Hi, hospitals keep asking us for keyhole surgery of the belly through a single opening, to spare the patient three or four scars. I'd like a single-port surgical robot system: a patient cart with the robot arm, a console where the surgeon sits, a tower for the video gear and a trolley for spare instruments. It has to work three grasping instruments and a stereo camera through one port no more than 35 mm across. The graspers carry no current for now. They must spread inside and turn back to the same spot. Tips should reach at least 170 mm past the port's inner end, carry 5 N sideways and grip with 10 N. The port must not drag on the wound while the arm tilts.

The arm should reach 1.2 m out from its column, with 500 mm of height adjustment for different tables. The cart's base may take 1.05 by 1.3 m of floor, and parked it must be under 1.8 m tall. All units together stay under a tonne and run from ordinary 230 V sockets with IEC 60320 cords, about 1.5 kW in all. Viewer and armrest need at least 80 mm of height adjustment. The tower takes a 27-inch VESA 100 monitor, and the gas hose has a Luer lock. If power or one part of the lift fails, nothing may drop, and staff must be able to free the patient by hand. Surgeon and bedside staff each need a stop button. Everything near the wound is sterile or behind a sterile barrier, and electrically floating (type CF, IEC 60601-1).

We'd build 40 a year. It's a premium product; reliability matters more than the last bit of cost. We have a machine shop, fitters and a clean assembly room, and the usual medical-equipment suppliers for mouldings, forgings, castings, extrusions, sheet metal, printed parts, springs and electronics.

The designer's answer:

**Four shafts in one hole**

The port sets the scale of everything, so I start there. Four 8 mm shafts stand at ±6 mm in a square. With 8.5 mm channels, the outermost point of a channel lies 8.49 + 4.25 = 12.7 mm from the centre, which fits a 27.2 mm guide in a 30 mm tube with a 1.2 mm wall. Shafts of 10 mm with the same webs would need 34.8 mm. That is inside the limit but leaves nothing for tolerance and makes a larger wound. I take 8 mm and accept softer tools.

Parallel shafts 12 mm apart can't meet at an angle, so each tool gets a shoulder and an elbow that bends back by the same amount. At 60° the 37.2 mm between them moves the wrist 32 mm sideways. The wrist follows, then the jaws. Pinned joints would carry the full rope preload in friction on tiny pins. Instead the links roll on hardened lands of 2.4 mm radius, with a slack strap to keep them together. Only the jaws turn on a plain pin.

Steel ropes of 0.6 mm drive the joints. A 0.3 N m gear motor on a spool of 3.05 mm effective radius pulls 98 N. At the shoulder, 5 N × 37.2 mm asks 0.19 N m, and about 0.25 is left after friction. The wrist asks 5 × 22.6 mm = 0.11 of 0.22. If one of the elbow's yaw ties took the whole moment there, it would see 5 × 51.2 / 2.19 = 117 N, against 320 at break. Ropes are set to 35 N.

Each tool rides on its own miniature rail and ball screw, with 200 mm of stroke. The motor's 0.05 N m on a 2 mm lead gives 157 N before losses; I rate it 120 N, for a pack of a kilogram or two plus seal friction. Drawn back, the jaws lie 8.6 mm inside the port.

**Holding the port still**

A parallelogram would fix the pivot mechanically, but its bars must span the 550 mm from the pitch axis to the port's end, right over the patient. I choose a serial arm: lift, two level boom joints, yaw, pitch and roll. The controller moves lift and boom so that the port stays put. The price is that this depends on software and on all the axes. So a second, separate computer on the cart's chassis tracks the port by the axes' encoders and sets the brakes before it drags. At 10°/s of pitch the port's end would move 0.175 × 550 = 96 mm/s, so the lift runs at 100.

Three of the arm's axes are upright and carry no weight in torque.

- **Root and fold:** I estimate 70 kg at 1.2 m stretched, or 101 kg m². Reaching 15°/s in 0.4 s takes 66 N m. The size 32 strain wave reducer with its motor gives 120.
- **Root bearing:** the stretched boom tilts it with 70 × 9.81 × 1.2 = 824 N m. On the 227.5 mm roller circle that is an equivalent load of 2 × 824 / 0.2275 = 7.2 kN, against 173 kN static. A thin web in the root flange keeps this load off the reducer.
- **Yaw and pitch:** 25 kg with its centre 150 mm off the pitch axis asks 37 N m of 67. Yaw asks far less and shares the unit.
- **Roll:** 5 N m through 64:14 teeth gives 22.9 N m before losses; I rate it 20. The cluster is nearly balanced about this axis.

For the lift I estimate 120 kg of moving mass. A counterweight would bring the system to 980 kg, too near the tonne. A self-locking sliding screw of the same size would need about 2.5 N m at a friction of 0.12, more than the 1.9 N m of a 60 mm servo. A 25 × 5 ball screw needs about 1 N m. It doesn't lock itself, so there is one brake in the servo and a second, of 4 N m, on the screw itself.

**Structure and skins at forty a year**

The boom links are 650 and 700 mm long, sand cast in A356 with 8 mm walls. A pattern suits 40 a year, and the same walls in steel would weigh three times as much at the end of the arm. A screwed lid closes each tray into a box against twist. The mast is a 200 × 150 × 10 steel tube, whose rail and screw seats are milled after welding so that they come out true.

The hanging link, yoke and cluster frame are milled from 6061, and round joint parts are turned. Large shells are vacuum formed in ABS with 3° of draft, or cut from sheet and bent hot. Small covers are printed in PA12 and painted or dyed. Injection tools for shells this size would not pay at 40. Tool links are 420 stainless, hardened. Reducers, motors, brakes, rails, screws, lifting columns, castors and the tower's equipment are bought.

At the console two master arms hang from an aluminium deck. The elbow motor sits at the shoulder and works through a rod, so the hand doesn't carry it. A spring offsets the forearm's roughly 4 N m.

**Cables, sterility and power loss**

The four joints from root to pitch are hollow. A 6 mm harness and a 3 mm twin coax run through their 22 mm guard tubes, and each has its own drive board. At the roll axis a slip ring takes over. In the cluster a flat flex rolls in a duct beside each slide.

Motors and arm stay unsterile behind a drape. Sterile adapters carry plastic rotors, six for a grasper and four for the camera, that pass the drive across. A plastic clamp holds the port over the drape. In it the port's fin lies 9 mm below the arm's tang, so the creepage between port and arm is more than 8 mm.

When the mains fail, a battery keeps the patient cart alive; the console has none, so the surgeon's control stops. If the battery is gone too, spring brakes hold the arm. A key through the cover of a grasper or the camera straightens it and opens the jaws, a finger pushes its latch aside, and a pull on a plunger frees the port from the arm. The arm's brakes have no hand release, so the arm keeps its pose, and the cart is rolled away once its two levelling feet are wound up.

**Building and servicing it**

Castors, supplies and ballast go on the chassis, then the mast and lift. Each joint is built into its link on the bench, and the arm grows outward with the harness threaded through. The cluster, port and instruments follow. The base lids slide off sideways for the battery, and a hatch opens over the yaw board.

**Check against the brief**

- Port: met, 30 mm of the 35 allowed.
- Three graspers and a stereo camera that spread and turn back: met with the shoulders bent up to about 24°, where the wrist's 22.6 × sin 70° = 21 mm still brings the tips back to the port's axis. At the full 60° they stay about 17 mm short of it.
- Tip reach: met with straight tools, 191 mm past the port where 170 are asked, and still 173 with the shoulders at 60°; bending the wrist shortens it further.
- 5 N sideways: strength met by calculation. Stiffness is to be tested; I estimate 0.9 mm per newton from the shoulder's ropes and 0.5 from the wrist's, so at least 7 mm at full load, which the surgeon must correct by eye. The elbow's ties, whose last 60 mm stretch too, come on top and must be worked out before release.
- Grip: met by calculation without side load, but not yet shown with the full 5 N across the jaws. Jaws of 16 mm would give 0.2 N m / 16 mm = 12.5 N, of which that load leaves only 7.5. So they are 11 mm long, which leaves 0.2 / 0.011 − 5 = 13.2 N but costs 5 mm of reach and 8° of the shoulders' bend; the friction in their ropes is still to be measured. The 0.2 N m allows it only 7% of 98 N × 2.2 mm = 0.216 N m, though I allow the wrist's pitch ropes 22%. Above 23% the loaded grip falls below 10 N, and the jaws must be shorter or their motors stronger.
- Port held still: the lift is fast enough, but by only 4 mm/s when the port lies nearly level. A fully stretched boom can't follow along its own line, so the cart must be parked close enough to keep it folded. Accuracy to be tested.
- Arm reach: met, 1,350 mm from the column's axis to the yaw axis, against 1,200. Lift: met, 700 mm against 500. Holding the port still from upright to 50° of tilt uses 550 × (1 − cos 50°) = 196 mm of that, so with this tilt kept free 504 mm is left for tables; a stroke of 600 mm would leave only about 400.
- Base: met, about 940 × 1,165 mm over the handle and the swivelled castors, within 1,050 × 1,300. Parked height: met, 1,720 mm with the lift down, under the 1,800.
- Mass: about 860 kg estimated, to be weighed.
- Power: 230 V through C14 inlets met. The 1.5 kW is to be measured: the tower's units alone are rated 1,090 W together.
- Viewer and armrest: met, 140 and 100 mm for the 80 needed.
- VESA 100 and Luer lock: met, with four M4 screws 100 mm apart behind a 27-inch monitor, and a female port to ISO 80369-7.
- Nothing drops: met by design for a loss of power and for a failed servo, coupling or single brake on the lift. The load asks 120 × 9.81 × 0.005 / 2π = 0.94 N m, a quarter of what the screw's brake holds; the servo's brake must be bought to hold it too. Missed for the ball nut, its bridge and the screw itself, which have no backup. A catch between mast and spar has to be worked out: what trips it, since the servo's encoder can't see such a fall, how far the port may drop before it bites, and where it fits. Then it needs a drop test. Freeing by hand: met, though opening the jaws and straightening a grasper or the camera need the key. Graspers and camera share one cover with six key holes; with five, the key couldn't reach the spool of the camera's shoulder pitch, which lies where a grasper has its roll.
- Stop buttons: met, on the cart's helm and the armrest.
- Type CF: designed for, to be tested. Sterile barrier: missed until the drape is specified, with its film, its cut round arm and cluster, and its seals at the adapters and the shaft guide; then to be tested too.
- Forty a year: the processes suit it. Premium cost: not costed. Reliability: not shown; ropes, flexes and harness need a life test.

Weak spots: the rolling lands see about 2,900 MPa, so a tool has a limited number of uses. Each tool therefore bears a code, lasered into its aluminium base. A hand scanner, to be supplied with the tower but not in the model yet, reads it before fitting, and the tower's computer counts the uses and refuses a worn tool. How many uses it may allow is still to be tested. Adapters are used once, and a busy fleet will need more than printing supplies cheaply, so a mould for them has to be quoted. Tipping with the arm stretched sideways must be tested, with the levelling feet up too. Until the cart has passed, the controller bars that pose.

**Open points**

The model that follows doesn't have the lift's catch, the drape or the hand scanner yet. Its release waits for all three, for the stretch of the elbow's ties to be worked out, and for every test still open, tipping included.

design.py (build123d, millimetres) builds the pieces and their assembly, and ends with product, the parts list, where each made piece names the folder of its shop programs. Part 1 of 7:

FILE: design.py
"""Single-port surgical robot system: patient cart, surgeon's console, vision tower and instrument trolley."""
import math
from collections import defaultdict
from contextlib import contextmanager
from itertools import accumulate

from build123d import *


# ---------------------------------------------------------------- features that all pieces are built from
CLEAR = {2: 2.4, 2.5: 2.9, 3: 3.4, 4: 4.5, 5: 5.5, 6: 6.6, 8: 9, 10: 11, 12: 13.5}  # ISO 273, medium
PITCH = {2: 0.4, 2.5: 0.45, 3: 0.5, 4: 0.7, 5: 0.8, 6: 1, 8: 1.25, 10: 1.5, 12: 1.75}  # ISO 261, coarse
CAP_HEAD = {2: 3.8, 2.5: 4.5, 3: 5.5, 4: 7, 5: 8.5, 6: 10, 8: 13, 10: 16, 12: 18}  # ISO 4762
BUTTON_HEAD = {3: 5.7, 4: 7.6, 5: 9.5, 6: 10.5}  # ISO 7380
SINK = {2: 4.4, 2.5: 5.5, 3: 6.5, 4: 8, 5: 10, 6: 11, 8: 15, 10: 18}  # counterbores for cap screws
PILOT = 2.3  # hole in plastic for a tapping screw 2.9
SKIN = 3  # wall of the formed and printed covers
DRAFT = 3  # degrees, on formed covers
CUT = Mode.SUBTRACT
MIDDLE = [(0, 0)]
WAYS = {"+X": (1, 0, 0), "-X": (-1, 0, 0), "+Y": (0, 1, 0), "-Y": (0, -1, 0), "+Z": (0, 0, 1), "-Z": (0, 0, -1)}


def ring(diameter, count, start=0):
    """Spots on a bolt circle."""
    turns = [math.radians(start + 360 * k / count) for k in range(count)]
    return [(diameter / 2 * math.cos(a), diameter / 2 * math.sin(a)) for a in turns]


def grid(us, vs):
    return [(u, v) for u in us for v in vs]


def both(size, middle=0):
    return (middle - size, middle + size)


def shifted(spots, du, dv):
    return [(u + du, v + dv) for u, v in spots]


def mirrored(spots):
    return [(-u, v) for u, v in spots]


def spot(axis, level, uv):
    """The point at level on an axis; uv are its other two coordinates, in the order x, y, z."""
    point = list(uv)
    point.insert("XYZ".index(axis[-1]), level)
    return Vector(point)


def across(axis, level):
    return {"X": Plane.YZ.offset(level), "Y": Plane.XZ.offset(-level), "Z": Plane.XY.offset(level)}[axis]


def belt(circles):
    """The arcs (x, y, r, start, sweep) of a line laid anticlockwise round circles; a negative r is a hollow corner."""
    normals = [math.atan2(b[1] - a[1], b[0] - a[0]) - math.acos((a[2] - b[2]) / math.dist(a[:2], b[:2]))
               for a, b in zip(circles, circles[1:] + circles[:1])]
    return [(x, y, r, a, (b - a) % math.tau - math.tau * (r < 0))
            for (x, y, r), a, b in zip(circles, normals[-1:] + normals, normals)]


def on_arc(arc, share):
    x, y, r, start, sweep = arc
    return Vector(x + r * math.cos(start + share * sweep), y + r * math.sin(start + share * sweep))


def eased(corners):
    """The circles that round the corners (x, y, r) of an anticlockwise polygon."""
    points, circles = [Vector(c[:2]) for c in corners], []
    for before, here, after, corner in zip(points[-1:] + points, points, points[1:] + points[:1], corners):
        a, b, r = (before - here).normalized(), (after - here).normalized(), corner[2] if len(corner) > 2 else 0
        centre = here + (a + b) * (r and r / abs(a.cross(b).Z))
        circles.append((centre.X, centre.Y, math.copysign(r, -a.cross(b).Z)))
    return circles


def oblong(u, v, r=0):
    return eased([(u[0], v[0], r), (u[1], v[0], r), (u[1], v[1], r), (u[0], v[1], r)])


def inset(circles, by):
    return [(x, y, r - by) for x, y, r in circles]


def shrunk(circles, share, toward):
    return [(toward[0] + (x - toward[0]) * share, toward[1] + (y - toward[1]) * share, r * share) for x, y, r in circles]


def outline(circles):
    arcs, edges = belt(circles), []
    for arc, following in zip(arcs, arcs[1:] + arcs[:1]):
        if abs(arc[2]) > 1e-6:
            edges.append(Edge.make_three_point_arc(*(on_arc(arc, share) for share in (0, 0.5, 1))))
        edges.append(Edge.make_line(on_arc(arc, 1), on_arc(following, 0)))
    return Face(Wire(edges))


def slab(axis, span, circles, mode=Mode.ADD):
    """An outline, extruded along an axis over span."""
    extrude(across(axis, span[0]) * outline(circles), amount=span[1] - span[0], dir=WAYS["+" + axis], mode=mode)


def block(x, y, z, r=0, mode=Mode.ADD):
    slab("Z", z, oblong(x, y, r), mode)


def discs(axis, span, d, spots=MIDDLE, mode=Mode.ADD):
    with Locations(*[Plane(spot(axis, sum(span) / 2, uv), z_dir=WAYS["+" + axis]) for uv in spots]):
        Cylinder(d / 2, abs(span[1] - span[0]), mode=mode)


def holes(axis, span, d, spots=MIDDLE):
    discs(axis, span, d, spots, CUT)


def turned(profile, mode=Mode.ADD):
    """A profile of (radius, z), revolved about z; a third number chamfers that corner."""
    points, section = [Vector(p[:2]) for p in profile], []
    for before, here, after, corner in zip(points[-1:] + points, points, points[1:] + points[:1], profile):
        section += [here + (other - here).normalized() * corner[2] for other in (before, after)] if len(corner) > 2 else [here]
    revolve(Plane.XZ * Face(Wire.make_polygon(section)), Axis.Z, mode=mode)


def folded(axis, span, path, t, r, mode=Mode.ADD):
    """Sheet of thickness t that lies to the left of an open path, all of whose bends turn left with inside radius r."""
    (a, b), (y, z) = [Vector(p[:2]) for p in path[:2]], [Vector(p[:2]) for p in path[-2:]]
    left = lambda way: Vector(-way.Y, way.X).normalized() * t
    bends = eased([path[0][:2], *[(p[0], p[1], (p[2] if len(p) > 2 else r) + t) for p in path[1:-1]], path[-1][:2],
                   tuple(z + left(z - y))[:2], tuple(a + left(b - a))[:2]])
    count = len(path)
    inner = [(x, v, t - radius) for x, v, radius in reversed(bends[1:count - 1])]
    slab(axis, span, bends[:count + 1] + inner + bends[-1:], mode)


def dome(rim, crown, height, edge, wall=0, slope=(0, 0), draft=DRAFT, slant=0):
    """A smooth hood that rises from the outline rim at z = 0 to the flat outline crown at height + slope . (x, y).
    edge: the height that is rounded over, for all corners or for each. slant: for a low swell, the share of its flank that is straight.
    With wall: the room inside it."""
    low, high = belt(rim), belt(crown)
    edges, posts, seams = edge if isinstance(edge, list) else [edge] * len(rim), [], []

    def post(a, b, rounded, share):
        foot, head = on_arc(a, share), on_arc(b, share)
        return foot, head, rounded, (foot - head).dot(on_arc((0, 0, 1, *a[3:]), share))

    for k, (a, b, e) in enumerate(zip(low, high, edges)):
        n = max(3, round(abs(a[4]) / 0.26), round(abs(a[2] * a[4]) / 40))
        posts += [post(a, b, e, i / n) for i in range(n + 1)]
        following = (k + 1) % len(rim)
        start, end = posts[-1], post(low[following], high[following], edges[following], 0)
        n = 2 * max(1, round((end[0] - start[0]).length ** 0.5 / 4))
        seams.append(len(posts) + n // 2 - 1)  # the skin is one patch a corner
        for share in [(1 - math.cos(math.pi * i / n)) / 2 for i in range(1, n)]:
            posts.append(tuple(p + (q - p) * share for p, q in zip(start, end)))

    def point(rib, u):
        foot, head, rounded, gap = rib
        top = height + slope[0] * head.X + slope[1] * head.Y
        poles = [(0, 0), (0, max(top - 2.2 * rounded, 0.25 * top)), (0, max(top - 0.9 * rounded, 0.5 * top)), (0.08, top - 0.3 * rounded), (0.5, top), (1, top)]
        inward, z = (sum(math.comb(5, k) * u ** k * (1 - u) ** (5 - k) * pole[i] for k, pole in enumerate(poles)) for i in (0, 1))
        lean = slant / top or min(math.tan(math.radians(draft)) / max(gap, 1), 0.5 / top)
        return foot + (head - foot) * (lean * z + (1 - lean * top) * inward) + Vector(0, 0, z)

    def patch_edge(points, a, b):
        shares = [(run - runs[a]) / (runs[b] - runs[a]) for run in runs]
        tangents = [(points[i + 1] - points[i - 1]) / (shares[i + 1] - shares[i - 1]) for i in (a, b)]
        return Edge.make_spline(points[a:b + 1], tangents, parameters=shares[a:b + 1], scale=False)

    steps = [((a[0] - b[0]).length + (a[1] - b[1]).length) / 2 for a, b in zip(posts, posts[1:] + posts[:1])]
    runs, wires = [0, *accumulate(steps * 3)], []
    for u in [k / 26 for k in range(27)]:
        points = [point(rib, u) for rib in posts]
        if wall:
            ways = [(b - p).normalized() + (p - a).normalized() for a, p, b in zip(points[-1:] + points, points, points[1:] + points[:1])]
            normals = [way.cross(point(rib, min(u + 0.01, 1)) - point(rib, max(u - 0.01, 0))) for way, rib in zip(ways, posts)]
            points = [p - (Vector(-slope[0], -slope[1], 1) if u == 1 else n).normalized() * wall for p, n in zip(points, normals)]
            points = [Vector(p.X, p.Y, min(q.Z for q in points) - 1) for p in points] if u == 0 else points
        wires.append(Wire([patch_edge(points * 3, a, b) for a, b in zip(seams, [*seams[1:], seams[0] + len(posts)])]))
    return Solid.make_loft(wires)


def hooded(*hoods, wall=SKIN):
    """A formed shell over one or more domes, each given with its place."""
    for place, sizes in hoods:
        add(place * dome(**sizes))
    for place, sizes in hoods:
        add(place * dome(**sizes, wall=wall), mode=CUT)


def female(way, level, spots, d, depth, pitch=None):
    """The tapped holes of a bought part, entered from way."""
    return [{"male": False, "d": d, "pitch": pitch or PITCH[d], "from": spot(way, level, uv),
             "to": spot(way, level, uv) - Vector(WAYS[way]) * depth} for uv in spots]


def male(span, d, pitch=None):
    return [{"male": True, "d": d, "pitch": pitch or PITCH[d], "from": (0, 0, span[0]), "to": (0, 0, span[1])}]


# ---------------------------------------------------------------- standard parts
STUD, STANDOFF_AF, STANDOFF_THREAD = 6, 8, 12
EAR, EAR_T = 16, 3  # mounting ears of the boxed electrical units
CASTORS = {125: (155, 12, 25), 100: (125, 12, 25), 70: (100, 22, 40), 32: (38, 10, 12)}  # wheel: height, stem, its length


def screw_body(d, length, head, high):
    """Shank toward -z, the given head profile, and a hexagon socket."""
    with BuildPart() as screw:
        turned([(0, -length), (d / 2, -length, 0.12 * d), (d / 2, 0), *head, (0, high)])
        with BuildSketch(Plane.XY.offset(high)):
            RegularPolygon(0.3 * d, 6, major_radius=False)
        extrude(amount=-0.55 * high, mode=CUT)
    return screw.part


def make_cap_screw(d, length):
    return screw_body(d, length, [(CAP_HEAD[d] / 2, 0), (CAP_HEAD[d] / 2, d, 0.1 * d)], d)


def make_button_screw(d, length):
    r = BUTTON_HEAD[d] / 2
    return screw_body(d, length, [(r, 0), (r, 0.08 * d), (0.9 * r, 0.22 * d), (0.41 * r, 0.55 * d)], 0.55 * d)


def make_set_screw(d, length):
    with BuildPart() as screw:
        turned([(0, -length), (d / 2, -length, 0.12 * d), (d / 2, 0), (0, 0)])
    return screw.part


def make_tapping_screw(length):
    with BuildPart() as screw:
        turned([(0, -length), (0.3, -length), (1.45, 2.3 - length), (1.45, 0), (2.75, 0), (2.75, 1.4), (1.8, 2.4), (0, 2.4)])
    return screw.part


def make_standoff(length):
    """Hexagon standoff M5, male below and female above."""
    with BuildPart() as post:
        with BuildSketch():
            RegularPolygon(STANDOFF_AF / 2, 6, major_radius=False)
        extrude(amount=length)
        discs("Z", (-STUD, 0), 5)
        holes("Z", (length - STANDOFF_THREAD, length), 5)
    return post.part


def make_sleeve(bore, outside, span):
    with BuildPart() as sleeve:
        discs("Z", span, outside)
        holes("Z", span, bore)
    return sleeve.part


def make_dowel(d, length):
    with BuildPart() as pin:
        turned([(0, 0), (d / 2, 0, 0.1 * d), (d / 2, length, 0.1 * d), (0, length)])
    return pin.part


GROMMETS = {14: 1.5, 24: 2, 30: 2, 40: 2}  # hole: wall


def make_grommet(hole, long):
    """Its flange lies on z = 0; its lip springs out behind a wall so thick."""
    r, wall = hole / 2, GROMMETS[hole]
    with BuildPart() as grommet:
        turned([(r - wall, wall), (r - wall, -long - wall), (r, -long - wall), (r + 0.4 * wall, -long), (r, -long), (r, 0), (r + 1.5 * wall, 0), (r + 1.5 * wall, wall, 0.4 * wall)])
    return grommet.part


LUG_T, LUG_L, LUG_D, LOCK_WASHER_T = 1.6, 14, 4.2, 0.9  # ring terminal 2.5 mm2 and DIN 127 B washer, M4


def make_earth_lug():
    with BuildPart() as lug:
        slab("Z", (0, LUG_T), [(0, 0, 4), (LUG_L - 6, 0, 1.5)])
        discs("X", (LUG_L - 7, LUG_L), LUG_D, [(0, LUG_D / 2 + 0.05)])
        holes("X", (LUG_L - 6, LUG_L), 2.6, [(0, LUG_D / 2 + 0.05)])
        holes("Z", (0, LUG_T), 4.3)
    return lug.part


def ears(size):
    return grid(both(size[0] / 2 + EAR / 2), [0])


def make_boxed_unit(size):
    """A supply, battery, controller or switch as sold, on two mounting ears for M6."""
    length, width, height = size
    with BuildPart() as unit:
        block(both(length / 2), both(width / 2), (0, height), 5)
        block(both(length / 2 + EAR), both(width / 2 - 6), (0, EAR_T), 4)
        holes("Z", (0, EAR_T), CLEAR[6], ears(size))
    return unit.part


def make_castor_body(wheel):  # swivel race and brake pedal
    height, stem, length = CASTORS[wheel]
    with BuildPart() as body:
        slab("Y", both(0.09 * wheel), [(0.25 * wheel, wheel / 2, 0.46 * wheel), (0, height - 0.16 * wheel, 0.15 * wheel)])
        discs("Z", (0.5 * (height + wheel) + 1, height), max(stem + 3, 0.34 * wheel))
        discs("Z", (height, height + length), stem)
        holes("Y", both(0.09 * wheel), 0.1 * wheel + 0.2, [(0.25 * wheel, wheel / 2)])
    return body.part


def make_castor_wheels(wheel):
    with BuildPart() as twin:
        for side in (-1, 1):
            discs("Y", (side * 0.1 * wheel, side * 0.3 * wheel), wheel, [(0.25 * wheel, wheel / 2)])
        fillet(twin.edges().filter_by(GeomType.CIRCLE), 0.05 * wheel)
        discs("Y", both(0.1 * wheel), 0.1 * wheel, [(0.25 * wheel, wheel / 2)])
    return twin.part


STOP_HOLE = 22.3  # IEC 60947-5-1 panel hole


def make_stop_button():
    """Mushroom button on a panel of SKIN; its nut and two contact blocks lie below."""
    with BuildPart() as button:
        turned([(0, -42), (11, -42), (11, 0), (14.5, 0), (14.5, 9), (8, 9), (8, 16), (20, 16), (20, 26, 5), (0, 26)])
    return button.part


def make_panel_nut():
    return make_sleeve(22, 29, (-SKIN - 5, -SKIN))


# ---------------------------------------------------------------- joint modules
# A module lies along z: the reducer's flange seats on the link at z = 0, the output looks up, the motor hangs below.
# The motor gives 1.25 N m at 8.2 A and 1.5 N m at 10 A, to which the board's shunts limit it; the reducers pass 60 and 65 % of that, the small one is rated 67 N m.
LARGE = dict(size=32, ratio=160, rated=120, peak=145, od=147, flange=11, pcd=132, screw=5, body=115, depth=32.5, out=25,
             bore=36, shaft=44, face=97, out_pcd=72, input_d=54, low=-39.5, grams=(3060, 900, 400))
SMALL = dict(size=25, ratio=100, rated=67, peak=95, od=115, flange=9, pcd=102, screw=4, body=90, depth=27.5, out=21,
             bore=29, shaft=35, face=76, out_pcd=57, input_d=42, low=-33.5, grams=(1428, 420, 200))
SEAT_T = 14  # the link's floor between reducer and motor housing
OUTPUT_THREAD = 1.5  # diameters deep
MOTOR_D, ROTOR_D, ROTOR_BORE, STACK_L, WINDING = 70, 49.8, 40, 18, 5  # frameless motor 70 x 18
BARREL_D, BARREL_PCD = 84, 77
STACK_AT, SHIELD_AT, BRAKE_AT, SPACER_AT, BOARD_AT = -9.5, -33.5, -41.5, -57.5, -65.5  # from the reducer's input end
BOARD_T = 1.6
TUBE_D, TUBE_BORE = 26, 22
BARREL_SCREWS, BOARD_SCREWS = ring(BARREL_PCD, 4, 22.5), ring(BARREL_PCD, 4, 45)  # the board comes off alone; brake and shield stay
LEAD_HOLE = 6  # the motor's leads leave the barrel here
BOND, CUP_L, CUP_WALL = 0.04, 5, 3  # play of a bonded or pushed-on seat; the rotor shaft's cup
SPIGOT_L, HUB_FLATS, RING_T = 3, 38.4, 5  # the end shield's pilot; the rotor shaft across its flats; an encoder ring's thickness
FAST_RING_AT, SLOW_RING_AT = BOARD_AT + 2, BOARD_AT - 3 - RING_T
DOWEL_D, DOWEL_L = 4, 10
SLOT_WIDER, DOWEL_SLOT_PLAY, DOWEL_SLOT_DEEP = 0.05, 0.5, 6  # a second dowel's slot: how much wider it is, its play toward each end, its depth
PIN_SLOT_PLAY = 0.25  # the same play for small pins


def flange_screws(unit):
    return ring(unit["pcd"], 12, 15)


def output_screws(unit):
    return ring(unit["out_pcd"], 12, 15)


def output_dowels(unit):
    return ring(unit["out_pcd"], 2)


def dowel_slot(unit):
    x, y = output_dowels(unit)[1]
    return [(end, y, (DOWEL_D + SLOT_WIDER) / 2) for end in both(DOWEL_SLOT_PLAY, x)]


def dowel_seats(unit, axis, span):
    """For the dowels of a reducer's output, which lies on the upper end of span: a reamed hole locates the piece, and a slot that points at this hole clocks it."""
    holes(axis, span, DOWEL_D, output_dowels(unit)[:1])
    slab(axis, (span[1] - DOWEL_SLOT_DEEP, span[1]), dowel_slot(unit), CUT)


def pin_seats(span, d, spots, mode=CUT, wider=0):
    """For two small upright pins: a hole for the first, and for the second a slot that points at this hole."""
    first, second = (Vector(spot) for spot in spots)
    ends = [second + (second - first).normalized() * play for play in both(PIN_SLOT_PLAY)]
    discs("Z", span, d, spots[:1], mode)
    slab("Z", span, [(end.X, end.Y, (d + wider) / 2) for end in ends], mode)


def housing_d(unit):
    return unit["pcd"] + 2 * unit["screw"] + 1


def reducer_seat(unit, span, at=(0, 0), axis="Z"):
    """The H7 bore and the screw holes that a link gives its reducer."""
    holes(axis, span, unit["body"], [at])
    holes(axis, span, CLEAR[unit["screw"]], shifted(flange_screws(unit), *at))


def make_reducer_housing(unit):
    with BuildPart() as case:
        turned([(unit["shaft"] / 2 + 0.45, -unit["depth"]), (unit["body"] / 2, -unit["depth"], 0.8), (unit["body"] / 2, 0),
                (unit["od"] / 2, 0), (unit["od"] / 2, unit["flange"]), (unit["body"] / 2, unit["flange"]),
                (unit["body"] / 2, unit["out"] - 1, 0.8), (unit["face"] / 2 + 0.45, unit["out"] - 1),
                (unit["face"] / 2 + 0.45, 2), (unit["shaft"] / 2 + 0.45, 2)])
        holes("Z", (0, unit["flange"]), CLEAR[unit["screw"]], flange_screws(unit))
    return case.part


def make_reducer_output(unit):
    top = unit["out"]
    with BuildPart() as output:
        turned([(unit["shaft"] / 2 + 0.45, 2.3), (unit["face"] / 2, 2.3), (unit["face"] / 2, top, 0.5), (unit["shaft"] / 2 + 2.5, top),
                (unit["shaft"] / 2 + 2.5, top - 2), (unit["shaft"] / 2 + 0.45, top - 2)])
        holes("Z", (top - OUTPUT_THREAD * unit["screw"], top), unit["screw"], output_screws(unit))
        holes("Z", (top - DOWEL_L / 2, top), DOWEL_D, output_dowels(unit))
    return output.part


def make_reducer_input(unit):  # its six tapped holes, which the rotor would hide, are not used
    with BuildPart() as shaft:
        turned([(unit["bore"] / 2, unit["low"]), (unit["input_d"] / 2, unit["low"], 0.4), (unit["input_d"] / 2, -unit["depth"] - 0.4),
                (unit["shaft"] / 2, -unit["depth"] - 0.4), (unit["shaft"] / 2, unit["out"] - 3), (unit["bore"] / 2, unit["out"] - 3)])
    return shaft.part


def motor_housing(unit):
    low, bore, step = unit["low"], unit["body"] / 2, -unit["depth"] - 1
    with BuildPart() as housing:
        turned([(bore, -SEAT_T, 0.5), (bore, step), (MOTOR_D / 2 - 1.5, step), (MOTOR_D / 2 - 1.5, low + STACK_AT),
                (MOTOR_D / 2 + 0.02, low + STACK_AT), (MOTOR_D / 2 + 0.02, low + SHIELD_AT, 0.5), (BARREL_D / 2, low + SHIELD_AT, 0.5),
                (BARREL_D / 2, step - 5), (bore + 3.5, step - 5, 0.5), (bore + 3.5, -SEAT_T - 10),
                (housing_d(unit) / 2, -SEAT_T - 10, 0.5), (housing_d(unit) / 2, -SEAT_T, 0.5)])
        holes("Z", (-SEAT_T - 10, -SEAT_T), unit["screw"], flange_screws(unit))
        holes("Z", (low + SHIELD_AT, low + SHIELD_AT + 10), 3, BARREL_SCREWS)
        holes("X", (MOTOR_D / 2 - 3, BARREL_D), LEAD_HOLE, [(0, low + SHIELD_AT + 5)])
    return housing.part


def rotor_shaft(unit):
    """Locked on the reducer's input end by two set screws; carries rotor and rear bearing, and on two flats the brake's disc and the encoder ring."""
    low, cup = unit["low"], (unit["input_d"] + BOND) / 2
    with BuildPart() as shaft:
        turned([(cup, low + CUP_L, 0.4), (cup, low), (unit["bore"] / 2 - 0.5, low), (unit["bore"] / 2 - 0.5, low + FAST_RING_AT, 0.4),
                (ROTOR_BORE / 2, low + FAST_RING_AT, 0.5), (ROTOR_BORE / 2, low + STACK_AT), (ROTOR_BORE / 2 + 3, low + STACK_AT),
                (ROTOR_BORE / 2 + 3, low - 3), (cup + CUP_WALL, low - 3, 0.4), (cup + CUP_WALL, low + CUP_L, 0.4)])
        for axis in "XY":
            holes(axis, (cup - 1, cup + CUP_WALL + 1), 3, [(0, low + CUP_L / 2)])
        for x in both((HUB_FLATS + ROTOR_BORE) / 2):
            block(both(ROTOR_BORE / 2, x), both(ROTOR_BORE / 2), (low + FAST_RING_AT, low + BRAKE_AT), mode=CUT)
    return shaft.part


def guard_tube(unit):
    """Turns with the output, keeps the harness off the rotor and brings the output angle to the board."""
    top, end = unit["out"], unit["low"] + SLOW_RING_AT
    with BuildPart() as tube:
        turned([(TUBE_BORE / 2, top, 0.5), (TUBE_BORE / 2, end, 0.5), (TUBE_D / 2 - 0.02, end, 0.4), (TUBE_D / 2 - 0.02, top - 2),
                (unit["shaft"] / 2 + 2.47, top - 2, 0.3), (unit["shaft"] / 2 + 2.47, top)])
    return tube.part


def make_large_motor_housing():
    return motor_housing(LARGE)


def make_small_motor_housing():
    return motor_housing(SMALL)


def make_large_rotor_shaft():
    return rotor_shaft(LARGE)


def make_small_rotor_shaft():
    return rotor_shaft(SMALL)


def make_large_guard_tube():
    return guard_tube(LARGE)


def make_small_guard_tube():
    return guard_tube(SMALL)


def make_end_shield():
    """Seats a 6808 bearing (40 x 52 x 7); z = 0 on the barrel's end."""
    back = BRAKE_AT - SHIELD_AT
    with BuildPart() as shield:
        turned([(24.5, back), (BARREL_D / 2, back, 0.5), (BARREL_D / 2, 0), (MOTOR_D / 2 - 0.01, 0), (MOTOR_D / 2 - 0.01, SPIGOT_L, 0.3),
                (MOTOR_D / 2 - 1.5, SPIGOT_L), (MOTOR_D / 2 - 1.5, 0.5), (25.99, 0.5, 0.4), (25.99, back + 1.5), (24.5, back + 1.5)])
        holes("Z", (back, 0), CLEAR[3], BARREL_SCREWS)
    return shield.part


def make_stator():
    with BuildPart() as stator:
        turned([(25.5, WINDING), (25.5, -STACK_L - WINDING + 0.2), (33, -STACK_L - WINDING + 0.2, 1.5), (33, -STACK_L),
                (MOTOR_D / 2, -STACK_L), (MOTOR_D / 2, 0), (33, 0), (33, WINDING, 1.5)])
    return stator.part


def make_brake_body():
    high = SPACER_AT - BRAKE_AT
    with BuildPart() as body:
        turned([(24.3, 0), (24.3, -2.7), (34.3, -2.7), (34.3, -5.3), (24.3, -5.3), (24.3, high), (BARREL_D / 2, high, 0.5), (BARREL_D / 2, 0)])
        holes("Z", (high, 0), CLEAR[3], BARREL_SCREWS)
        holes("Z", (high, high + 8), 3, BOARD_SCREWS)
    return body.part


def make_brake_disc():
    """Floats along the shaft's flats."""
    with BuildPart() as disc:
        turned([(0, -0.5), (0, -12), (24, -12), (24, -5), (34, -5), (34, -3), (24, -3), (24, -0.5)])
        with BuildSketch():
            Circle((ROTOR_BORE + BOND) / 2)
            Rectangle(HUB_FLATS + BOND, 2 * ROTOR_BORE, mode=Mode.INTERSECT)
        extrude(amount=-12, mode=CUT)
    return disc.part


def make_encoder_ring(bore, outside):
    with BuildPart() as magnet:
        add(make_sleeve(bore, outside, (0, RING_T)))
        holes("X", (0, outside), 3, [(0, RING_T / 2)])
    return magnet.part


JOINT_BOARD_D, JOINT_BOARD_BORE, PLUG_R, PLUG_H = 86, 28, 34, 17.5  # its four plugs stand on a circle of PLUG_R, and so high when mated


def make_joint_board():
    with BuildPart() as board:
        discs("Z", (0, BOARD_T), JOINT_BOARD_D)
        holes("Z", (0, BOARD_T), JOINT_BOARD_BORE)
        holes("Z", (0, BOARD_T), 3.2, BOARD_SCREWS)
    return board.part


# ---------------------------------------------------------------- patient cart: base and column
# The cart's own axes: z up the column, -y toward the table.
CART = Rot(0, 0, 30)
CHASSIS_X, CHASSIS_Y, CHASSIS_Z, CHASSIS_R = (-450, 450), (-650, 450), (155, 180), 90
DECK = CHASSIS_Z[1]
CART_CASTORS = grid(both(370), (-570, 370))
CART_FEET = grid(both(230), [-600])
BALLAST_AT, BALLAST_SIZE, BALLAST_PLATES, BALLAST_BOLTS = 350, (600, 130, 25), 3, grid(both(240), [0])
BATTERY, SUPPLY, CONTROLLER, TRANSFORMER, SAFETY = (260, 160, 140), (230, 125, 60), (220, 160, 60), (170, 170, 110), (140, 100, 90)
CHARGER, CONVERTER, VIDEO_CONVERTER, PORT_MONITOR = (160, 100, 60), (90, 40, 25), (120, 80, 40), (110, 70, 45)
CART_UNITS = {"Battery": (BATTERY, (-295, 90, 90)), "Power supply": (SUPPLY, (295, 120, 90)), "Controller": (CONTROLLER, (295, -220, 90)),
              "Isolating transformer": (TRANSFORMER, (0, -400, 0)), "Safety relay": (SAFETY, (-295, -230, 90)), "Battery charger": (CHARGER, (-230, -410, 0)),
              "Base converter": (CONVERTER, (0, -250, 0)), "Video converter": (VIDEO_CONVERTER, (230, -420, 0)),
              "Port monitor": (PORT_MONITOR, (130, -240, 90))}  # size, (x, y, turn)
BASE_POSTS, BASE_POST_L = [(200, -520), (360, -420), (360, -75), (360, 290)], 180  # under the right half of the cover
BASE_HOOD = dict(rim=oblong(both(460), (-660, 460), 100), crown=oblong(both(390), (-585, 390), 60), height=DECK + BASE_POST_L + SKIN - 140, edge=80)
BASE_COVER_Z, BASE_OPENING, BASE_LID_T = 140, oblong(both(345), (-500, 275), 40), 4
SEAM_POSTS, SEAM_POST_L = grid([25], (-492, -295, -185)), BASE_POST_L + SKIN  # under each lid's inner edge
SEAM_CAP_T, SEAM_GASKET_T, SEAM_GASKET_SEAT, LID_FRONT = 3, 2, 1.6, -545
INLET_AT, INLET_SCREWS, HARNESS_HOLE, HARNESS_AT = (-400, -60), grid([20], both(24)), 24, (-63, 250)
INLET_HOLE = (INLET_AT[0] + 100, INLET_AT[1] - 40)
MAINS_PORT, SYSTEM_PORTS, EARTH_AT = (52, -35), grid((-52, 0), [-35]), (60, 110)  # on the inlet panel's axes
INLET_CUT, SOCKET_D = (28, 20), 24  # IEC 60320 C14 snap-in cut-out; system socket
MAST_X, MAST_Y, MAST_Z, MAST_WALL, MAST_R = (-100, 100), (-91, 59), (200, 1380), 10, 20
SEAT_Y = (MAST_Y[0] + 2, MAST_Y[1] - 2)  # milled after welding: in front for the rails, behind for the screw's supports, brake and servo
MAST_BOLTS = grid(both(128), (-100, -14, 72))
LIFT_RANGE = (-50, 650)  # 500 for tables, and 196 to hold the port still up to 50 degrees of tilt
RAIL_X, RAIL_Z, RAIL_SCREWS_Z, CARRIAGE_Z = both(60), (320, 1380), range(340, 1380, 60), (430, 680)
RAIL_25 = dict(w=23, h=22, high=40, gap=5.5, wide=48, long=84, along=35, over=35, screw=6, sink=9, deep=9, pitch=60)
SPAR_X, SPAR_Y, SPAR_Z, SPAR_WALL = (-125, 125), (-141, 135), (370, 1536), 12
BUFFER_D, BUFFER_Z = 30, 550
MAST_BUFFERS = [(0, BUFFER_Z + LIFT_RANGE[0] - BUFFER_D), (0, BUFFER_Z + LIFT_RANGE[1] + BUFFER_D)]
SCREW_Y, SCREW_Z, SCREW_LEAD = SEAT_Y[1] + 39, (325, 1140), 5
SUPPORT_L, SUPPORT_SCREWS, SUPPORT_FOOT, SUPPORT_SINK, BRAKE_FOOT = 35, grid(both(34), (8, 27)), 55, 8.5, 32
SUPPORTS_Z = (SCREW_Z[0] - SUPPORT_L, SCREW_Z[1])
SCREW_BRAKE_Z, SCREW_FLAT = SUPPORTS_Z[0] - SUPPORT_L - 10, 5.5  # the second brake sits on the screw's flatted lower end
SUPPORT_SEAT_SCREWS, BRAKE_SEAT_SCREWS = [s for z in SUPPORTS_Z for s in shifted(SUPPORT_SCREWS, 0, z)], shifted(SUPPORT_SCREWS, 0, SCREW_BRAKE_Z)
BRIDGE_Y, BRIDGE_Z, BRIDGE_SCREWS = (SCREW_Y - 30, SPAR_Y[1]), (400, 430), grid((85, 120), [415])
NUT_SCREWS = [ring(51, 8)[k] for k in (0, 1, 3, 4, 5, 7)]
SERVO_Z, SERVO_SCREWS, SERVO_BRACKET_T, SERVO_BRACKET_SCREWS = 1260, ring(70, 4, 45), 5, grid(both(45), (1205, 1230))
SERVO_PILOT = 50.2
RAIL_SEATS = [oblong((x - RAIL_25["w"] / 2, x + RAIL_25["w"] / 2 + 2), (RAIL_Z[0] - 12, RAIL_Z[1] + 12), 10) for x in RAIL_X]  # each rail lies against the -x shoulder
BACK_SEATS = [oblong(both(46), (SCREW_BRAKE_Z - 10, SCREW_Z[0] + 10), 10), oblong(both(60), (SCREW_Z[1] - 10, SERVO_Z + 10), 10)]
HEAD_Z, HEAD_RIM, RING_RELIEF = (SPAR_Z[1], SPAR_Z[1] + 20), 2, 1
HEAD_SCREWS = grid(both(119), (-105, 0, 105)) + grid(both(85), [-135])
LIFT_COVER_X, LIFT_COVER_Y, LIFT_COVER_R, LIFT_COVER_Z, SEAM = 150, 155, 50, (500, HEAD_Z[0] - 1), 4
LIFT_POSTS = grid(both(60), (540, 1490))
COLUMN_X, COLUMN_Y, COLUMN_R, COLUMN_Z = 160, 165, 60, (DECK + 25, 1210)
HELM_W, HELM_DEEP, HELM_WALL, HELM_Z, HELM_FOOT_T = 120, 40, 5, (DECK + 10, 1040), 10
HELM_COVER_SCREWS, HELM_FOOT_SCREWS = grid([30], (430, 620, 900)), grid(both(80), [COLUMN_Y + 22])
HANDLE_D, HANDLE_Z, HANDLE_X, HANDLE_Y, HANDLE_ROOTS, HANDLE_R = 20, 960, 250, (375, 485), both(42), 35
SOCKET_L, SOCKET_H = 100, 40  # the block in which the handle's ends are held
HANDLE_PINS, HANDLE_PIN_D, HANDLE_PIN_WALL = grid(HANDLE_ROOTS, [COLUMN_Y + HELM_WALL + 40]), 6, 1.2
POD_Z, POD_RISE = (370, 1125), 0.16
POD_HOOD = dict(rim=oblong(both(100), (0, POD_Z[1] - POD_Z[0]), 45), crown=oblong(both(60), (40, 635), 16),
                height=58, edge=[26, 26, 75, 75], slope=(0, POD_RISE))
POD_PLACE = Pos(0, COLUMN_Y + 1, POD_Z[0]) * Rot(0, 0, 180) * Rot(90, 0, 0)
POD_SCREWS_Y, POD_BRACKET_Y = (130, 360), (80, 410)
POD_BUTTON_Y, POD_NOTCH = 500, (both(HELM_W / 2 + 2), (-20, 14), (-1, 70))
BASE_WINDOW = eased([(-COLUMN_X - 3, -COLUMN_Y - 3, COLUMN_R), (COLUMN_X + 3, -COLUMN_Y - 3, COLUMN_R), (COLUMN_X + 3, COLUMN_Y + 52, 12), (-COLUMN_X - 3, COLUMN_Y + 52, 12)])
BIG_RING = dict(bore=160, od=295, high=35, split=227.5, inner=ring(184, 12), outer=ring(270, 12, 15), screw=10, sink=10.8)


def unit_screws(size, place):
    x, y, turn = place
    return shifted([(v, u) if turn else (u, v) for u, v in ears(size)], x, y)


def make_chassis():
    with BuildPart() as plate:
        block(CHASSIS_X, CHASSIS_Y, CHASSIS_Z, CHASSIS_R)
        holes("Z", CHASSIS_Z, 12, CART_CASTORS + CART_FEET + MAST_BOLTS + shifted(BALLAST_BOLTS, 0, BALLAST_AT))
        holes("Z", CHASSIS_Z, 6, [s for unit in CART_UNITS.values() for s in unit_screws(*unit)] + shifted(INLET_SCREWS, *INLET_AT))
        holes("Z", CHASSIS_Z, 5, BASE_POSTS + SEAM_POSTS + mirrored(BASE_POSTS + SEAM_POSTS))
        holes("Z", CHASSIS_Z, 4, shifted([EARTH_AT], *INLET_AT))
        holes("Z", CHASSIS_Z, CLEAR[8], HELM_FOOT_SCREWS)
        holes("Z", CHASSIS_Z, 40, [INLET_HOLE])  # mains and system cables
    return plate.part


def make_ballast_plate():
    length, width, thick = BALLAST_SIZE
    with BuildPart() as plate:
        block(both(length / 2), both(width / 2), (0, thick), 15)
        holes("Z", (0, thick), CLEAR[12], BALLAST_BOLTS)
    return plate.part


def make_levelling_foot():
    with BuildPart() as foot:
        turned([(0, 0), (30, 0), (30, 8), (12, 20), (12, 32), (6, 32), (6, DECK + 10), (0, DECK + 10)])
    return foot.part


def inlet_cut(u, v):
    return oblong(both(INLET_CUT[0] / 2, u), both(INLET_CUT[1] / 2, v), 1)


def make_inlet_panel():
    """Hangs under a chassis (z = 0); its face at x = 0 takes the mains inlet and the system sockets."""
    with BuildPart() as panel:
        folded("Y", both(75), [(35, 0), (0, 0), (0, -60)], SKIN, 4.5)
        holes("Z", (-SKIN, 0), CLEAR[6], INLET_SCREWS)
        slab("X", (0, SKIN), inlet_cut(*MAINS_PORT), CUT)
        holes("X", (0, SKIN), SOCKET_D, SYSTEM_PORTS)
    return panel.part


def make_mains_inlet():
    with BuildPart() as inlet:
        slab("X", (-3, 0), oblong(both(INLET_CUT[0] / 2 + 2), both(INLET_CUT[1] / 2 + 2), 2))
        slab("X", (0, 40), oblong(both(INLET_CUT[0] / 2 - 0.1), both(INLET_CUT[1] / 2 - 0.1), 1))
        slab("X", (SKIN + 0.1, SKIN + 2), oblong(both(4), both(INLET_CUT[1] / 2 + 0.4)))
        slab("X", (-3, 14), eased([(-12, -8), (12, -8), (12, 3), (7, 8), (-7, 8), (-12, 3)]), CUT)
    return inlet.part


def make_system_socket():
    with BuildPart() as socket:
        turned([(0, -22), (SOCKET_D / 2 - 1, -22), (SOCKET_D / 2 - 1, -12), (SOCKET_D / 2, -12), (SOCKET_D / 2, 0), (15, 0), (15, 3), (10, 3), (10, 40, 2), (0, 40)])
    return socket.part


def make_base_cover():
    top = BASE_HOOD["height"]
    with BuildPart() as cover:
        hooded((Location(), BASE_HOOD))
        slab("Z", (top - 10, top + 1), BASE_OPENING, CUT)
        holes("Z", (top - 10, top + 1), CLEAR[5], BASE_POSTS + mirrored(BASE_POSTS))
    return cover.part


def make_base_lid():
    """The left one is the right one turned over. They slide off sideways, and lay battery and supplies open.
    Each rests on seven steel posts, which also earth it, and gives about 1 mm under 250 N."""
    z = both(BASE_LID_T / 2)
    with BuildPart() as lid:
        slab("Z", z, eased([(1, LID_FRONT), (382, LID_FRONT, 50), (382, 320, 30), (1, 320)]))
        slab("Z", z, BASE_WINDOW, CUT)
        holes("Z", z, CLEAR[5], BASE_POSTS + SEAM_POSTS)
    return lid.part


def seam_cover(t):
    """Laps the lids' seam from their front edge to the column, over all that carries mains."""
    with BuildPart() as strip:
        block(both(40), (LID_FRONT, -COLUMN_Y - 4), (0, t), 6)
        holes("Z", (0, t), CLEAR[5], SEAM_POSTS + mirrored(SEAM_POSTS))
    return strip.part


def make_lid_seam_cap():
    return seam_cover(SEAM_CAP_T)


def make_lid_seam_gasket():
    """Squeezed by a fifth."""
    return seam_cover(SEAM_GASKET_T)


def make_mast_foot():
    with BuildPart() as plate:
        block(both(148), (-122, 94), (DECK, MAST_Z[0]), 20)
        holes("Z", (DECK, MAST_Z[0]), CLEAR[12], MAST_BOLTS)
    return plate.part


def make_mast():
    front, back = (MAST_Y[0], MAST_Y[0] + MAST_WALL), (MAST_Y[1] - MAST_WALL, MAST_Y[1])
    with BuildPart() as mast:
        block(MAST_X, MAST_Y, MAST_Z, MAST_R)
        slab("Z", MAST_Z, inset(oblong(MAST_X, MAST_Y, MAST_R), MAST_WALL), CUT)
        for span, seats in (((MAST_Y[0], SEAT_Y[0]), RAIL_SEATS), ((SEAT_Y[1], MAST_Y[1]), BACK_SEATS)):
            for seat in seats:
                slab("Y", span, seat, CUT)
        holes("Y", front, 6, grid(RAIL_X, RAIL_SCREWS_Z))
        holes("Y", front, 8, MAST_BUFFERS)
        holes("Y", back, 8, SUPPORT_SEAT_SCREWS)
        holes("Y", back, 6, BRAKE_SEAT_SCREWS + SERVO_BRACKET_SCREWS)
        holes("Y", back, HARNESS_HOLE, [HARNESS_AT])
    return mast.part


def make_rail(rail, span, first):
    """A profile rail along z, its underside on y = 0, rising toward -y."""
    half, high = rail["w"] / 2, rail["h"]
    stations = grid([0], range(first, span[1] - 4, rail["pitch"]))
    with BuildPart() as bar:
        slab("Z", span, eased([(-half, -high), (half, -high), (half, -0.75 * high), (0.75 * half, -0.6 * high), (half, -0.4 * high), (half, 0),
                               (-half, 0), (-half, -0.4 * high), (-0.75 * half, -0.6 * high), (-half, -0.75 * high)]))
        holes("Y", (-high, 0), rail["screw"] + 0.5, stations)
        holes("Y", (-high, rail["sink"] - high), CAP_HEAD[rail["screw"]] + 0.5, stations)
    return bar.part


def carriage_screws(rail):
    return grid(both(rail["over"] / 2), both(rail["along"] / 2))


def make_carriage(rail):
    half, high, span = rail["w"] / 2 + 0.05, rail["h"], both(rail["long"] / 2)
    with BuildPart() as carriage:
        block(both(rail["wide"] / 2), (-rail["high"], -rail["gap"]), span)
        slab("Z", span, eased([(-half, -high - 0.05), (half, -high - 0.05), (half, -0.74 * high), (0.77 * half, -0.6 * high), (half, -0.41 * high), (half, 0),
                               (-half, 0), (-half, -0.41 * high), (-0.77 * half, -0.6 * high), (-half, -0.74 * high)]), CUT)
        holes("Y", (-rail["high"], rail["deep"] - rail["high"]), rail["screw"], carriage_screws(rail))
    return carriage.part


def make_buffer():
    with BuildPart() as buffer:
        turned([(0, -8), (4, -8), (4, 0), (BUFFER_D / 2, 0), (BUFFER_D / 2, 30, 2), (0, 30)])
    return buffer.part


def make_lift_screw():
    low, high = SCREW_Z
    with BuildPart() as screw:
        turned([(0, SCREW_BRAKE_Z + 4), (7, SCREW_BRAKE_Z + 4, 0.5), (7, SUPPORTS_Z[0] - 2), (8.5, SUPPORTS_Z[0] - 2, 0.5), (8.5, low), (12.5, low), (12.5, high),
                (8.5, high), (8.5, high + 53), (7, high + 53), (7, high + 80, 0.5), (0, high + 80)])
        block((SCREW_FLAT, 8), both(8), (SCREW_BRAKE_Z, SUPPORTS_Z[0] - 6), mode=CUT)
    return screw.part


def make_ball_nut(screw, body, length, flange, thick, flats, spots, size):
    """Flange below z = 0, body above it."""
    with BuildPart() as nut:
        discs("Z", (-thick, 0), flange)
        block(both(flange), both(flats / 2), (-thick, 0), mode=Mode.INTERSECT)
        discs("Z", (0, length - thick), body - 0.02)
        holes("Z", (-thick, length), screw + 0.1)
        holes("Z", (-thick, 0), CLEAR[size], spots)
    return nut.part


def make_support_housing():
    """Support unit BK17: centre height 39, 55 high at its four holes, which are counterbored for M8."""
    foot = SEAT_Y[1] - SCREW_Y
    top = foot + SUPPORT_FOOT
    with BuildPart() as housing:
        block(both(43), (foot, top), (0, SUPPORT_L))
        block(both(25), (foot, 25), (0, SUPPORT_L))
        turned([(0, 0), (13.1, 0), (13.1, 7.9), (16.1, 7.9), (16.1, 27.1), (13.1, 27.1), (13.1, SUPPORT_L), (0, SUPPORT_L)], CUT)
        holes("Y", (foot, top), CLEAR[8], SUPPORT_SCREWS)
        holes("Y", (top - SUPPORT_SINK, top), 14, SUPPORT_SCREWS)
    return housing.part


def make_support_ring():
    with BuildPart() as inner:
        turned([(8.5, 0), (13, 0), (13, 8), (16, 8), (16, 27), (13, 27), (13, SUPPORT_L), (8.5, SUPPORT_L)])
    return inner.part


def make_screw_brake():
    """Spring-applied, on a foot like the supports'. It holds the lift's 0.9 N m by itself, should the coupling or the servo's brake fail."""
    foot = SEAT_Y[1] - SCREW_Y
    with BuildPart() as body:
        block(both(43), (foot, foot + BRAKE_FOOT), (0, SUPPORT_L))
        discs("Z", (0, SUPPORT_L), 56)
        turned([(0, 0), (11.2, 0), (11.2, 22.7), (25.3, 22.7), (25.3, 26.3), (11.2, 26.3), (11.2, SUPPORT_L), (0, SUPPORT_L)], CUT)
        holes("Y", (foot, foot + BRAKE_FOOT), CLEAR[6], SUPPORT_SCREWS)
    return body.part


def make_screw_brake_disc():
    with BuildPart() as disc:
        turned([(0, 8), (11, 8), (11, 23), (25, 23), (25, 26), (11, 26), (11, SUPPORT_L - 1), (0, SUPPORT_L - 1)])
        with BuildSketch():
            Circle(7 + BOND / 2)
            with Locations((SCREW_FLAT + BOND / 2, 0)):
                Rectangle(4, 20, align=(Align.MIN, Align.CENTER), mode=CUT)
        extrude(amount=SUPPORT_L, mode=CUT)
    return disc.part


def make_nut_bridge():
    x = (SPAR_X[0] + SPAR_WALL, SPAR_X[1] - SPAR_WALL)
    with BuildPart() as bridge:
        block(x, BRIDGE_Y, BRIDGE_Z)
        holes("Z", BRIDGE_Z, 40, [(0, SCREW_Y)])
        holes("Z", BRIDGE_Z, 6, shifted(NUT_SCREWS, 0, SCREW_Y))
        for end in ((x[0], x[0] + 24), (x[1] - 24, x[1])):
            holes("X", end, 8, BRIDGE_SCREWS)
    return bridge.part


def make_servo_bracket():
    top, back = (SERVO_Z - SERVO_BRACKET_T, SERVO_Z), (SEAT_Y[1], SEAT_Y[1] + SERVO_BRACKET_T)
    with BuildPart() as bracket:
        folded("X", both(56), [(SCREW_Y + 36, SERVO_Z), (SEAT_Y[1], SERVO_Z), (SEAT_Y[1], SERVO_Z - 68)], SERVO_BRACKET_T, 6.5)
        holes("Z", top, SERVO_PILOT, [(0, SCREW_Y)])
        holes("Z", top, 5, shifted(SERVO_SCREWS, 0, SCREW_Y))
        holes("Y", back, CLEAR[6], SERVO_BRACKET_SCREWS)
    return bracket.part


def make_lift_servo():
    """60 mm frame, flange on z = 0, shaft down."""
    with BuildPart() as servo:
        block(both(30), both(30), (0, 150), 3)
        discs("Z", (-3, 0), 50)
        holes("Z", (8, 150), 13, SERVO_SCREWS)
        holes("Z", (0, 8), CLEAR[5], SERVO_SCREWS)
        holes("Z", (-3, 20.1), 14.2)
    return servo.part


COUPLING_L, COUPLING_SCREWS = 46, grid([11.5], (6, 40))


def make_lift_coupling():
    """Each hub is slit, and drawn shut by its screw."""
    with BuildPart() as coupling:
        add(make_sleeve(14, 34, (0, COUPLING_L)))
        for x, z in COUPLING_SCREWS:
            block((0, 17), both(0.75), both(6, z), mode=CUT)
        holes("Y", (-17, 0), CLEAR[4], COUPLING_SCREWS)
        holes("Y", (-17, -5), SINK[4], COUPLING_SCREWS)
        holes("Y", (0, 17), 4, COUPLING_SCREWS)
    return coupling.part


def make_spar():
    """The lifting column: an extruded channel that rides on the four carriages."""
    web = (SPAR_Y[0], SPAR_Y[0] + SPAR_WALL)
    with BuildPart() as spar:
        block(SPAR_X, SPAR_Y, SPAR_Z)
        block((SPAR_X[0] + SPAR_WALL, SPAR_X[1] - SPAR_WALL), (web[1], SPAR_Y[1]), SPAR_Z, mode=CUT)
        holes("Y", web, CLEAR[6], [s for x, z in grid(RAIL_X, CARRIAGE_Z) for s in shifted(carriage_screws(RAIL_25), x, z)])
        holes("Y", web, 8, [(0, BUFFER_Z)])
        holes("X", SPAR_X, CLEAR[8], BRIDGE_SCREWS)
        holes("X", SPAR_X, 5, LIFT_POSTS)
        holes("Z", (SPAR_Z[1] - 28, SPAR_Z[1]), 8, HEAD_SCREWS)
    return spar.part


def make_head_plate():
    """A rim centres the root bearing's outer ring on the reducer's bore; the turning ring runs clear over a relief."""
    top, relief = HEAD_Z[1] + HEAD_RIM, (HEAD_Z[1] - RING_RELIEF, HEAD_Z[1])
    with BuildPart() as plate:
        block(both(LIFT_COVER_X), both(LIFT_COVER_Y), (HEAD_Z[0], top), LIFT_COVER_R)
        holes("Z", (HEAD_Z[1], top), BIG_RING["od"] + 0.2)
        add(make_sleeve(LARGE["od"] + 5, BIG_RING["split"] + 3.5, relief), mode=CUT)
        holes("Z", (HEAD_Z[0], HEAD_Z[1] - SEAT_T), housing_d(LARGE) + 3)
        reducer_seat(LARGE, HEAD_Z)
        holes("Z", HEAD_Z, 10, BIG_RING["outer"])
        holes("Z", HEAD_Z, CLEAR[8], HEAD_SCREWS)
        holes("Z", (HEAD_Z[1] - 8.5, top), SINK[8], HEAD_SCREWS)
    return plate.part


def make_outer_ring(bearing):
    """Bolted crossed roller bearing; the vee is its raceway."""
    high, split = bearing["high"], bearing["split"] / 2 + 0.1
    with BuildPart() as race:
        turned([(split, 0), (bearing["od"] / 2, 0, 0.6), (bearing["od"] / 2, high, 0.6), (split, high), (split, 0.7 * high), (split + 0.2 * high, high / 2), (split, 0.3 * high)])
        holes("Z", (0, high), CLEAR[bearing["screw"]], bearing["outer"])
        holes("Z", (high - bearing["sink"], high), CAP_HEAD[bearing["screw"]] + 1, bearing["outer"])
    return race.part


def make_inner_ring(bearing):
    high, split = bearing["high"], bearing["split"] / 2 - 0.1
    with BuildPart() as race:
        turned([(bearing["bore"] / 2, 0, 0.6), (split, 0), (split, 0.3 * high), (split + 0.2 * high, high / 2), (split, 0.7 * high), (split, high), (bearing["bore"] / 2, high, 0.6)])
        holes("Z", (0, high), bearing["screw"], bearing["inner"])
    return race.part


def half_wrap(x, y, r, span, gap):
    """The right half of a cover that is bent hot round a column."""
    folded("Z", span, [(gap, -y), (x, -y), (x, y), (gap, y)], SKIN, r - SKIN)


def make_lift_cover():
    with BuildPart() as cover:
        half_wrap(LIFT_COVER_X, LIFT_COVER_Y, LIFT_COVER_R, LIFT_COVER_Z, SEAM)
        holes("X", (LIFT_COVER_X - SKIN, LIFT_COVER_X), CLEAR[5], LIFT_POSTS)
    return cover.part


def make_seam_strip():
    """Closes the gap between the lift covers from behind."""
    with BuildPart() as strip:
        block(both(18), (SKIN - LIFT_COVER_Y, SKIN + 2 - LIFT_COVER_Y), LIFT_COVER_Z)
    return strip.part

def column_cover(side):
    with BuildPart() as cover:
        half_wrap(COLUMN_X, COLUMN_Y, COLUMN_R, COLUMN_Z, 1)
        holes("Y", (COLUMN_Y - SKIN, COLUMN_Y), CLEAR[4], HELM_COVER_SCREWS)
        slab("Y", (COLUMN_Y - SKIN, COLUMN_Y), [(0, HANDLE_Z, 10), (HANDLE_ROOTS[1], HANDLE_Z, 10)], CUT)  # slides past the handle's screw
        if side < 0:
            mirror(about=Plane.YZ, mode=Mode.REPLACE)
    return cover.part


def make_right_column_cover():
    return column_cover(1)


def make_left_column_cover():
    return column_cover(-1)


def make_nut_plate():
    with BuildPart() as plate:
        block(both(15), both(20), (0, 4), 4)
        holes("Z", (0, 4), 4)
    return plate.part


def make_helm_post():
    web = (COLUMN_Y, COLUMN_Y + HELM_WALL)
    with BuildPart() as post:
        block(both(HELM_W / 2), (COLUMN_Y, COLUMN_Y + HELM_DEEP), HELM_Z)
        block(both(HELM_W / 2 - HELM_WALL), (web[1], COLUMN_Y + HELM_DEEP), HELM_Z, mode=CUT)
        holes("Y", web, CLEAR[4], HELM_COVER_SCREWS + mirrored(HELM_COVER_SCREWS))
        holes("Y", web, CLEAR[8], grid(HANDLE_ROOTS, [HANDLE_Z]))
    return post.part


def make_handle_socket():
    """Welded between the post's flanges. Its bores take the handle's bending and two cross pins its twist; the screws only draw it home.
    400 N on a corner of the handle is 121 MPa at the socket's mouth, a third of what S355 bears, and 7 kN on a pin that shears at 26."""
    y = (COLUMN_Y + HELM_WALL, COLUMN_Y + HELM_WALL + SOCKET_L)
    with BuildPart() as socket:
        block(both(HELM_W / 2 - HELM_WALL), y, both(SOCKET_H / 2))
        holes("Y", y, HANDLE_D + 0.2, grid(HANDLE_ROOTS, [0]))
        holes("Z", both(SOCKET_H / 2), HANDLE_PIN_D, HANDLE_PINS)
    return socket.part


def make_handle_pin():
    """Spring pin ISO 8752; its slot is left out"""
    bore, r = HANDLE_PIN_D / 2 - HANDLE_PIN_WALL, HANDLE_PIN_D / 2
    with BuildPart() as pin:
        turned([(bore, -SOCKET_H / 2), (r, -SOCKET_H / 2, 0.6), (r, SOCKET_H / 2, 0.6), (bore, SOCKET_H / 2)])
    return pin.part


def make_helm_foot():
    span = (DECK, DECK + HELM_FOOT_T)
    with BuildPart() as plate:
        block(both(95), (COLUMN_Y - 8, COLUMN_Y + 48), span, 8)
        holes("Z", span, 8, HELM_FOOT_SCREWS)
    return plate.part


def pod_crown(y):
    """A place on the helm pod's sloping back, in the pod's own axes."""
    return Pos(0, y, POD_HOOD["height"] + POD_RISE * y) * Rot(math.degrees(math.atan(POD_RISE)), 0, 0)


def make_helm_pod():
    with BuildPart() as pod:
        hooded((Location(), POD_HOOD))
        block(*POD_NOTCH, 6.5, CUT)
        holes("Z", (120, 200), HANDLE_D + 2, grid(HANDLE_ROOTS, [HANDLE_Z - POD_Z[0]]))
        with Locations(pod_crown(POD_BUTTON_Y)):
            Cylinder(STOP_HOLE / 2, 10, mode=CUT)
        with Locations(*map(pod_crown, POD_SCREWS_Y)):
            Cylinder(CLEAR[4] / 2, 10, mode=CUT)
        holes("Z", (55, 200), 9, shifted(HELM_COVER_SCREWS + mirrored(HELM_COVER_SCREWS), 0, -POD_Z[0]))  # for the column covers' screws
    return pod.part


def make_pod_bracket():
    """Stands on the helm post; its back lies in the pod's slope."""
    low, high = [(POD_PLACE * pod_crown(y) * Pos(0, 0, -SKIN)).position for y in POD_BRACKET_Y]
    with BuildPart() as bracket:
        folded("X", both(15), [(COLUMN_Y + HELM_WALL, low.Z), (low.Y, low.Z), (high.Y, high.Z), (COLUMN_Y + HELM_WALL, high.Z)], 4, 5)
        with Locations(*[POD_PLACE * pod_crown(y) for y in POD_SCREWS_Y]):
            Cylinder(2, 20, mode=CUT)
    return bracket.part


def bent_rod(corners, r, d):
    with BuildPart() as rod:
        with BuildLine() as path:
            FilletPolyline(*corners, radius=r)
        with BuildSketch(Plane(corners[0], z_dir=Vector(corners[1]) - Vector(corners[0]))):
            Circle(d / 2)
        sweep(path=path.line)
    return rod.part


HANDLE_PATH = [(HANDLE_ROOTS[1], COLUMN_Y + HELM_WALL), (HANDLE_ROOTS[1], HANDLE_Y[0]), (HANDLE_X, HANDLE_Y[0]), (HANDLE_X, HANDLE_Y[1]),
               (-HANDLE_X, HANDLE_Y[1]), (-HANDLE_X, HANDLE_Y[0]), (HANDLE_ROOTS[0], HANDLE_Y[0]), (HANDLE_ROOTS[0], COLUMN_Y + HELM_WALL)]
ROD_THREAD = 28
